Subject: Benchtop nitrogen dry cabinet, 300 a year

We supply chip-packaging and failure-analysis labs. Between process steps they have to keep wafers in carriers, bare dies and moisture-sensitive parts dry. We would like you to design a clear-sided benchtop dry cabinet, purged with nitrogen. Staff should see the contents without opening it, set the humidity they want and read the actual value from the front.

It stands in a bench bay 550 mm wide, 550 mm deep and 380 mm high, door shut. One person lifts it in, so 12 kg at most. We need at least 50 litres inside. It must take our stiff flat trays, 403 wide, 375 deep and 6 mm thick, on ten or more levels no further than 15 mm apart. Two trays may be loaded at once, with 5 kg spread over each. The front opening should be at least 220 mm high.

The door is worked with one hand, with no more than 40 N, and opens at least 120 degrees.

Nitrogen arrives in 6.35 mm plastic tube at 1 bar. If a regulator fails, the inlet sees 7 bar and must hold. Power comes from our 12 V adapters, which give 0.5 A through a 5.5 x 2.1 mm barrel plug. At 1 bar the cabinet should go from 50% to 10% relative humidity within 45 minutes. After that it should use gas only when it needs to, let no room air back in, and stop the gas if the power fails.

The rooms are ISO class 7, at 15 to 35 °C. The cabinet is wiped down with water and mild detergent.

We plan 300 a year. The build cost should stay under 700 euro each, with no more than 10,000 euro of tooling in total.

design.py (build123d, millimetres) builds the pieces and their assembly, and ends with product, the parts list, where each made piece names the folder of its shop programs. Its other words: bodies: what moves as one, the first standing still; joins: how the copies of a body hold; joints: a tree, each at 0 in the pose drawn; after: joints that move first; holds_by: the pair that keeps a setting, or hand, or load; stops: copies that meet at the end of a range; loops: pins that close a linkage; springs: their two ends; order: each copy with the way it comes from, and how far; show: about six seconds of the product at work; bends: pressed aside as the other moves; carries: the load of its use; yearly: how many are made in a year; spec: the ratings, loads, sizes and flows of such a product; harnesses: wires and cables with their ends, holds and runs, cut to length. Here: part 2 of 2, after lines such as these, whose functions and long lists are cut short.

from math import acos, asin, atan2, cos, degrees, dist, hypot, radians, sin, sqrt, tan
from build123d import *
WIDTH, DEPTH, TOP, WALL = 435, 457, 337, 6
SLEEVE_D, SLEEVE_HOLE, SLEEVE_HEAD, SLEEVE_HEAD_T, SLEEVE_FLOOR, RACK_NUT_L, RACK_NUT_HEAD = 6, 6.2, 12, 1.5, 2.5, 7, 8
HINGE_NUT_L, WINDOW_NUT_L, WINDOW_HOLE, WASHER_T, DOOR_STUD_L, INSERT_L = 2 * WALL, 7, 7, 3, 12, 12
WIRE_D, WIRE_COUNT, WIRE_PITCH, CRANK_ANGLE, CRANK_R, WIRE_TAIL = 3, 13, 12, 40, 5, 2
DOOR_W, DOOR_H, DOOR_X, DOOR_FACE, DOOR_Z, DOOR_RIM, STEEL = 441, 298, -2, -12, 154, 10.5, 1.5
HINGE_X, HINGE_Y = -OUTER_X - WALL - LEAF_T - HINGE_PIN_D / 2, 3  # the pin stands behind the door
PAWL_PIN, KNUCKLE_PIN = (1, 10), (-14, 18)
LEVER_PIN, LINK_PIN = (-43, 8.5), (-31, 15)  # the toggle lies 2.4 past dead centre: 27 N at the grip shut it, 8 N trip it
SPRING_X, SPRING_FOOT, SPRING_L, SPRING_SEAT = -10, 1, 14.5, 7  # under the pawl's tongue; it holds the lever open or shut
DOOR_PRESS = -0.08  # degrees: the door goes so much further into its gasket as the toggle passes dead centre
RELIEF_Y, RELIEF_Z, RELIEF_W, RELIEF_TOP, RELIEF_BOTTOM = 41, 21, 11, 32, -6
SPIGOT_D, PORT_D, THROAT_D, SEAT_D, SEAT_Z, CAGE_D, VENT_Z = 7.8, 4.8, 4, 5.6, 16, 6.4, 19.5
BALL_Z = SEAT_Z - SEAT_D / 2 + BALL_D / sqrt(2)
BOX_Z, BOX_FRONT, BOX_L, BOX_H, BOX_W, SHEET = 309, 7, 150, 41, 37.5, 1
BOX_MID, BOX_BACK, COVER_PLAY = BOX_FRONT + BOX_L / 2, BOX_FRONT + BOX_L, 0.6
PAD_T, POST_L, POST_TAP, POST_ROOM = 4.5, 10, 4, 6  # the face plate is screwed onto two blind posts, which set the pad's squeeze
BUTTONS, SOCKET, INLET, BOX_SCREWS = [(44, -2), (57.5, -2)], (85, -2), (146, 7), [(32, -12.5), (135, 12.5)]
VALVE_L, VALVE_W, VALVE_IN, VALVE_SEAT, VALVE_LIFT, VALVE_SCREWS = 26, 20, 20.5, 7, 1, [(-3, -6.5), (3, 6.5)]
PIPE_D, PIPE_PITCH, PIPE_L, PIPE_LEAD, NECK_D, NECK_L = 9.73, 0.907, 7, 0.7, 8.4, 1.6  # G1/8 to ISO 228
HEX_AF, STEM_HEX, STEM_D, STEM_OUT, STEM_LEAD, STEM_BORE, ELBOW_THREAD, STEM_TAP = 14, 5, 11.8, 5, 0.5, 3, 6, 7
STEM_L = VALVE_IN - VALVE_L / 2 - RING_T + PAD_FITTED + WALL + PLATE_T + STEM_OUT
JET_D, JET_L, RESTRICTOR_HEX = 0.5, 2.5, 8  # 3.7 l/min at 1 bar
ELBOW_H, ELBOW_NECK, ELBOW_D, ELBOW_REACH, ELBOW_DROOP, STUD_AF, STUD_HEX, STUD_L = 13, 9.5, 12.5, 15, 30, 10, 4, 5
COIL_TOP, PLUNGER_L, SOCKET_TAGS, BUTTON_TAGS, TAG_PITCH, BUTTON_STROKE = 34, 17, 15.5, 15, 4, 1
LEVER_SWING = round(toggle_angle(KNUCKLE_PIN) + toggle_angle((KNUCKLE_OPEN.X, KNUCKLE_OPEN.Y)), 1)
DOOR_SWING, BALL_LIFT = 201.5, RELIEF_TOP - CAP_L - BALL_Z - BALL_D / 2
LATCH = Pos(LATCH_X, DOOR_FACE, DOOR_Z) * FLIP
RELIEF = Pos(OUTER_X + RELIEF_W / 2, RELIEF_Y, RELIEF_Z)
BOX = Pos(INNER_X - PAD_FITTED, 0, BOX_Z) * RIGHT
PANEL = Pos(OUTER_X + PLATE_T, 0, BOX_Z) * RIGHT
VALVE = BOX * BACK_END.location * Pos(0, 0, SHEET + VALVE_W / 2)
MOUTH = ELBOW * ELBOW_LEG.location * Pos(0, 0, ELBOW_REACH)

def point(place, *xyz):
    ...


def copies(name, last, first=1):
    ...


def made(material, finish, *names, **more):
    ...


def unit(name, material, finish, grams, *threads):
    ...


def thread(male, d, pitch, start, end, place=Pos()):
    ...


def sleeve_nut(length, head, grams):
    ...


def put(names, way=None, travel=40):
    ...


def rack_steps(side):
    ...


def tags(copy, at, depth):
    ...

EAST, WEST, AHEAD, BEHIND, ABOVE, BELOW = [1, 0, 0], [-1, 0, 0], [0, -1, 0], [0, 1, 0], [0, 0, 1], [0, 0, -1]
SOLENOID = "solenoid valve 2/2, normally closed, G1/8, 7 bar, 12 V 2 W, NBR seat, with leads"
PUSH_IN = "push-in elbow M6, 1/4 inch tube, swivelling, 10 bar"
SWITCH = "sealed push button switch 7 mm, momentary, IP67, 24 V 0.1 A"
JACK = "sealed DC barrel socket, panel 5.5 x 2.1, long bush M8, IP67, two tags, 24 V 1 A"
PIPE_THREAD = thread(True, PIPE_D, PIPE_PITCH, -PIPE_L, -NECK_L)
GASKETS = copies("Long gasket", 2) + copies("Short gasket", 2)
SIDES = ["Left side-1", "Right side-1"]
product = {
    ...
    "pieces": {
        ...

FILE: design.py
        **made("brass C360", "brass", "Inlet stem", threads=[PIPE_THREAD, thread(False, ELBOW_THREAD, 1, STEM_L, STEM_L - STEM_TAP)]),
        **made("brass C360", "brass", "Restrictor", threads=[PIPE_THREAD]),
        **made("stainless steel 304", "stainless steel", "Latch spring"),
        **made("stainless steel 304", "black paint", "Face plate"),
        **made("ABS", "black plastic", "Relief body", "Relief cap"),
        **made("TPE", "light grey rubber", "Long gasket", "Short gasket"),
        **made("foam", "black rubber", "Wall pad"),  # soft closed-cell EPDM
        **made("FR4", "green plastic", "Board"),
        **{name: {"bought": size, "material": "stainless steel 304", "finish": "stainless steel"} for name, size in {
            "Rack screw": "ISO7045 M4x6", "Door stud": "ROD M4x12", "Leaf screw": "ISO7045 M4x8",
            "Catch screw": "ISO7045 M4x20", "Panel screw": "ISO7045 M3x4", "Module screw": "ISO4762 M3x6", "Dome nut": "DIN1587 M4",
            "Hinge pin": "ISO2338 5x50", "Base pin": "ISO2338 3x28", "Lever pin": "ISO2338 3x18"}.items()},
        **{name: {"bought": size, "material": "stainless steel 17-4PH", "finish": "stainless steel"} for name, size in {  # harder than the sheet
            "Clinch nut": "CLINCH M3", "Standoff": "STANDOFF M3x6"}.items()},
        "Wall post": unit("self-clinching standoff M3 x 10, blind, stainless", "stainless steel 17-4PH", "stainless steel", 0.9,
                          thread(False, 3, 0.5, POST_L, POST_L - POST_TAP)),
        "Rack nut": sleeve_nut(RACK_NUT_L, RACK_NUT_HEAD, 1.5),
        "Hinge nut": sleeve_nut(HINGE_NUT_L, SLEEVE_HEAD, 2.9),
        "Window nut": sleeve_nut(WINDOW_NUT_L, SLEEVE_HEAD, 2.2),
        "Insert": unit("bond-in threaded insert M4 x 12, outside 6, stainless", "stainless steel 303", "stainless steel", 1.6,
                       thread(False, 4, 0.7, 0, -INSERT_L)),
        "Sealing washer": unit("sealing washer 6 x 12 x 3, closed-cell EPDM foam", "foam", "black rubber", 0.04),
        "Port seal": unit("flat sealing ring DIN 7603 10 x 13.5 x 1, copper, for M10", "copper, annealed", "copper", 0.55),
        "O-ring": {"bought": "ORING 9.5x1.5", "material": "rubber NBR"},
        "Relief ball": unit("polypropylene ball 6 mm", "PP", "white plastic", 0.102),
        "Display": unit("LED display, 4 digits, 7 segments, common cathode, 28 x 10", "epoxy", "#1c1216 plastic", 2),
        "Power socket": unit(JACK, "PA6", "black plastic", 2.4, thread(True, 8, 0.75, -SHEET, 9)),
        "Socket nut": unit("panel nut M8x0.75", "brass", "nickel", 0.7, thread(False, 8, 0.75, 0, 2)),
        "Button body": unit(SWITCH, "PA6", "black plastic", 2, thread(True, 7, 0.75, -SHEET, 6)),
        "Button": unit(SWITCH, "PA6", "#c0281e plastic", 0.2),
        "Button nut": unit("panel nut M7x0.75", "brass", "nickel", 0.8, thread(False, 7, 0.75, 0, 2)),
        "Solenoid valve": unit(SOLENOID, "brass", "nickel", 95, *[thread(False, PIPE_D, PIPE_PITCH, 13, 6, Rot(0, turn, 0)) for turn in (90, -90)],
                               *[thread(False, 3, 0.5, -VALVE_W / 2, -3.5, Pos(*at)) for at in VALVE_SCREWS]),
        "Valve plunger": unit(SOLENOID, "stainless steel 430", "stainless steel", 4),
        "Elbow stud": unit(PUSH_IN, "brass", "brass", 3.5, thread(True, ELBOW_THREAD, 1, 0, -STUD_L)),
        "Elbow": unit(PUSH_IN, "PBT", "grey plastic", 3),  # it swivels on its stud and its collar slides
        "Elbow collar": unit(PUSH_IN, "acetal (POM)", "#c8501e plastic", 0.3),
    },
    "bodies": {
        "cabinet": ["Deck-1"],
        "door": ["Door frame-1", "Window-1", *GASKETS, *copies("Sealing washer", 6), *copies("Window nut", 6), *copies("Door stud", 6),
                 *copies("Dome nut", 4), *copies("Door leaf", 2), "Latch base-1", "Latch spring-1", *copies("Base pin", 2)],
        "link": ["Latch link-1"], "lever": ["Latch lever-1", *copies("Lever pin", 2)], "pawl": ["Latch pawl-1"],
        "up button": ["Button-1"], "down button": ["Button-2"], "plunger": ["Valve plunger-1"], "ball": ["Relief ball-1"],
    },
    "joins": [
        # solvent cement
        *[[side, deck, "glue"] for side in SIDES for deck in copies("Deck", 2)],
        *[[end, panel, "glue"] for end in ("Back-1", "Front frame-1") for panel in SIDES + copies("Deck", 2)],
        *[[runner, "Deck-1", "glue"] for runner in copies("Runner", 2)],
        ["Hinge strip-1", "Left side-1", "glue"], ["Catch strip-1", "Right side-1", "glue"],
        ["Relief body-1", "Right side-1", "glue"], ["Relief cap-1", "Relief body-1", "glue"],
        # cold epoxy all round each sleeve, once the cement has cured; those of hinges and catch are set flush with their strips
        *[[nut, SIDES[k // 4], "glue"] for k, nut in enumerate(copies("Rack nut", 8))],
        *[[nut, panel, "glue"] for nut in copies("Hinge nut", 4) for panel in ("Left side-1", "Hinge strip-1")],
        *[[insert, "Catch strip-1", "glue"] for insert in copies("Insert", 2)],
        # resistance welds at the racks' crossings, hot-plate welds at the gasket's corners
        *[[f"Rack wire-{k + 1}", f"Rack upright-{k // WIRE_COUNT * 2 + end}", "weld"] for k in range(2 * WIRE_COUNT) for end in (1, 2)],
        *[[long, short, "weld"] for long in GASKETS[:2] for short in GASKETS[2:]],
        *[[f"Hinge pin-{k}", f"Body leaf-{k}", "crimp"] for k in (1, 2)],
        *[[pin, "Latch base-1", "press"] for pin in copies("Base pin", 2)],
        *[[pin, "Latch lever-1", "press"] for pin in copies("Lever pin", 2)],
        *[[part, "Chassis-1", "press"] for name in ("Clinch nut", "Standoff", "Wall post") for part in copies(name, 2)],
        ["Display-1", "Board-1", "solder"],
    ],
    "joints": [
        {"name": "door", "type": "hinge", "on": "cabinet", "moves": "door", "at": [HINGE_X, HINGE_Y, DOOR_Z], "axis": BELOW,
         "range": [DOOR_PRESS, DOOR_SWING], "after": {"latch": LEVER_SWING}, "holds_by": ["Latch pawl-1", "Catch-1"]},  # held only when shut
        {"name": "link", "type": "hinge", "on": "door", "moves": "link", "at": point(LATCH, *LINK_PIN), "axis": ABOVE},
        {"name": "latch", "type": "hinge", "on": "link", "moves": "lever", "at": point(LATCH, *LEVER_PIN), "axis": BELOW, "range": [0, LEVER_SWING],
         "after": {"door": DOOR_PRESS}},  # the lever also works with the door open
        {"name": "pawl", "type": "hinge", "on": "lever", "moves": "pawl", "at": point(LATCH, *KNUCKLE_PIN), "axis": ABOVE},
        *[{"name": name, "type": "slide", "on": "cabinet", "moves": name, "at": point(PANEL, *at), "axis": WEST, "range": [0, BUTTON_STROKE]}
          for name, at in zip(("up button", "down button"), BUTTONS)],
        {"name": "purge", "type": "slide", "on": "cabinet", "moves": "plunger", "at": point(VALVE, 0, 0, VALVE_SEAT), "axis": AHEAD, "range": [0, VALVE_LIFT]},
        {"name": "relief", "type": "slide", "on": "cabinet", "moves": "ball", "at": point(RELIEF, 0, 0, BALL_Z), "axis": ABOVE,
         "range": [0, BALL_LIFT], "holds_by": "load"},
    ],
    "bends": [[copy, "Front frame-1"] for copy in GASKETS],
    "springs": [{"copy": "Latch spring-1", "from": ["door", point(LATCH, SPRING_X, SPRING_FOOT)],
                 "to": ["pawl", point(LATCH, SPRING_X, SPRING_FOOT + SPRING_L)]}],
    "loops": [{"between": ["pawl", "door"], "at": point(LATCH, *PAWL_PIN), "axis": ABOVE}],
    "stops": [
        {"joint": "door", "at": DOOR_SWING, "between": ["Door leaf-1", "Body leaf-1"]},
        {"joint": "latch", "at": 0, "between": ["Latch lever-1", "Latch base-1"]},
        {"joint": "latch", "at": LEVER_SWING, "between": ["Latch pawl-1", "Latch base-1"]},
        {"joint": "relief", "at": 0, "between": ["Relief ball-1", "Relief body-1"]},
        {"joint": "relief", "at": BALL_LIFT, "between": ["Relief ball-1", "Relief cap-1"]},
    ],
    "order": [
        put(copies("Runner", 2)), put("Deck-1", ABOVE), put(SIDES, ABOVE), put("Back-1", BEHIND), put("Deck-2", ABOVE), put("Front frame-1", AHEAD),
        put("Hinge strip-1", WEST), put("Catch strip-1", EAST), put(copies("Hinge nut", 4), EAST), put(copies("Insert", 2), AHEAD),
        put(copies("Rack nut", 4), WEST), put(copies("Rack nut", 8, 5), EAST),
        put("Relief body-1", EAST), put("Relief ball-1", ABOVE), put("Relief cap-1", ABOVE),
        *rack_steps(1), *rack_steps(2),
        {"group": "module", "steps": [
            put("Chassis-1"), put(copies("Wall post", 2), WEST), put(copies("Clinch nut", 2), ABOVE, 10), put(copies("Standoff", 2), AHEAD),
            {"group": "board", "steps": [put("Board-1"), put("Display-1", AHEAD)]},
            {"put": ["@board"], "path": [[0, 9, 0], [-50, 0, 0]]}, put(copies("Module screw", 2), BEHIND, 10),
            put(copies("Button body", 2) + copies("Button", 2), WEST), put(copies("Button nut", 2), EAST),
            put("Power socket-1", WEST), put("Socket nut-1", EAST),
            {"group": "valve", "steps": [  # tightened in a vice and leak-tested at 7 bar
                put(["Solenoid valve-1", "Valve plunger-1"]), put("Port seal-1", EAST), put("Inlet stem-1", EAST),
                put("Port seal-2", WEST), put("Restrictor-1", WEST)]},
            put("@valve", WEST, 60), put(copies("Module screw", 4, 3), BEHIND),
            put("Cover-1", WEST, 50), put(copies("Module screw", 6, 5), BELOW), put("Wall pad-1", EAST), put("O-ring-1", EAST)]},
        {"put": ["@module"], "path": [[-50, 0, 0], [0, 0, -80], [0, -200, 0]]},
        put("Face plate-1", EAST), put(copies("Panel screw", 2), EAST), put(["Elbow stud-1", "Elbow-1", "Elbow collar-1"], EAST),
        {"group": "door", "steps": [  # the gasket is welded into a loop first and stretched over the window
            put("Window-1"), *[put(copy, way) for copy, way in zip(GASKETS, (BELOW, ABOVE, WEST, EAST))], put("Door frame-1", AHEAD),
            {"group": "latch", "steps": [
                put("Latch lever-1"), put("Latch link-1", BEHIND), put("Latch pawl-1", EAST), put(copies("Lever pin", 2), ABOVE),
                put("Latch spring-1", BEHIND), put("Latch base-1", BEHIND), put(copies("Base pin", 2), ABOVE)]},
            put("@latch", AHEAD),
            *[step for k in (1, 2) for step in (
                {"group": f"hinge {k}", "steps": [put(f"Body leaf-{k}"), put(f"Door leaf-{k}", AHEAD), put(f"Hinge pin-{k}", ABOVE, 60)]},
                put(f"@hinge {k}", AHEAD, 60))],
            put(copies("Door stud", 6), BEHIND), put(copies("Dome nut", 4), AHEAD),
            put(copies("Sealing washer", 6), BEHIND), put(copies("Window nut", 6), BEHIND)]},
        put("@door", AHEAD, 60), put(copies("Leaf screw", 4), WEST), put("Catch-1", AHEAD), put(copies("Catch screw", 2), AHEAD),
    ],
    "harnesses": [{
        "name": "Module", "after": "Module screw-4",
        "ends": {"board": {"board": "Board-1", "ref": "J1"}, "power": tags("Power socket-1", SOCKET, SOCKET_TAGS),
                 "up": tags("Button body-1", BUTTONS[0], BUTTON_TAGS), "down": tags("Button body-2", BUTTONS[1], BUTTON_TAGS),
                 "coil": {"on": "Solenoid valve-1", "by": "lead", "at": point(VALVE, -5, 4, COIL_TOP), "out": AHEAD, "row": ABOVE, "pitch": 2}},
        "runs": [["board", 32, "up"], ["board", 48, "down"], ["board", 78, "power"], ["board", 92, point(BOX, BOX_MID, 14, -VALVE_IN), "coil"]],
        "wires": [["VIN", "board.1", "power.1", "AWG26 red", 0.2], ["GND", "board.2", "power.2", "AWG26 black", 0.2],
                  ["UP", "board.3", "up.1", "AWG26 yellow", 0.01], ["GND", "board.4", "up.2", "AWG26 black", 0.01],
                  ["DOWN", "board.5", "down.1", "AWG26 blue", 0.01], ["GND", "board.6", "down.2", "AWG26 black", 0.01],
                  ["+12V", "board.7", "coil.1", "AWG26 red", 0.17], ["COIL", "board.8", "coil.2", "AWG26 white", 0.17]],
    }],
    "show": [
        {"move": {"door": DOOR_PRESS, "latch": 0}, "seconds": 0.1}, {"move": {"latch": LEVER_SWING, "door": DOOR_PRESS}, "seconds": 0.7},
        {"move": {"door": 105}, "seconds": 1.5}, {"move": {"door": DOOR_PRESS}, "seconds": 1.5},
        {"move": {"latch": 0, "door": DOOR_PRESS}, "seconds": 0.7}, {"move": {"door": 0, "latch": 0}, "seconds": 0.1},
        {"move": {"down button": BUTTON_STROKE}, "seconds": 0.3}, {"move": {"down button": 0}, "seconds": 0.3},
        {"light": True, "seconds": 0.5}, {"move": {"purge": VALVE_LIFT, "relief": 3}, "seconds": 0.7},
    ],
    "carries": [{"on": [f"Rack wire-{k}", f"Rack wire-{k + WIRE_COUNT}"], "newtons": 50} for k in (1, 9)],  # two shelves; they bear at the cranks only
    "spec": {
        "size": [None, None, TOP], "grams": 9500, "volts": 12, "watts": 2.5, "bar": 1, "range_c": [15, 35], "meets": ["N2"],
        "wetted": ["Elbow-1", "Elbow stud-1", "Inlet stem-1", "Solenoid valve-1", "Restrictor-1", "Relief body-1"],
        "mates": [["Elbow collar-1", "quick coupling 6.35", point(MOUTH, 0, 0, 2.5), list(MOUTH.z_axis.direction)]],
        "loads": [{"in": "Inlet stem-1", "bar": 7}],
        "flows": [
            {"of": "nitrogen", "bar": 1, "in": point(MOUTH, 0, 0, -5), "out": point(VALVE, -VALVE_L / 2 - 6, 0, 0),
             "open": {"purge": VALVE_LIFT}, "shut": {"purge": 0}, "bore": JET_D},
            {"of": "nitrogen", "bar": 0.0007, "in": point(RELIEF, -RELIEF_W / 2 - WALL + 1, 0, 0), "out": point(RELIEF, 0, RELIEF_W / 2 - 1, VENT_Z),
             "open": {"relief": BALL_LIFT}, "shut": {"relief": 0}, "bore": 3}],
    },
}
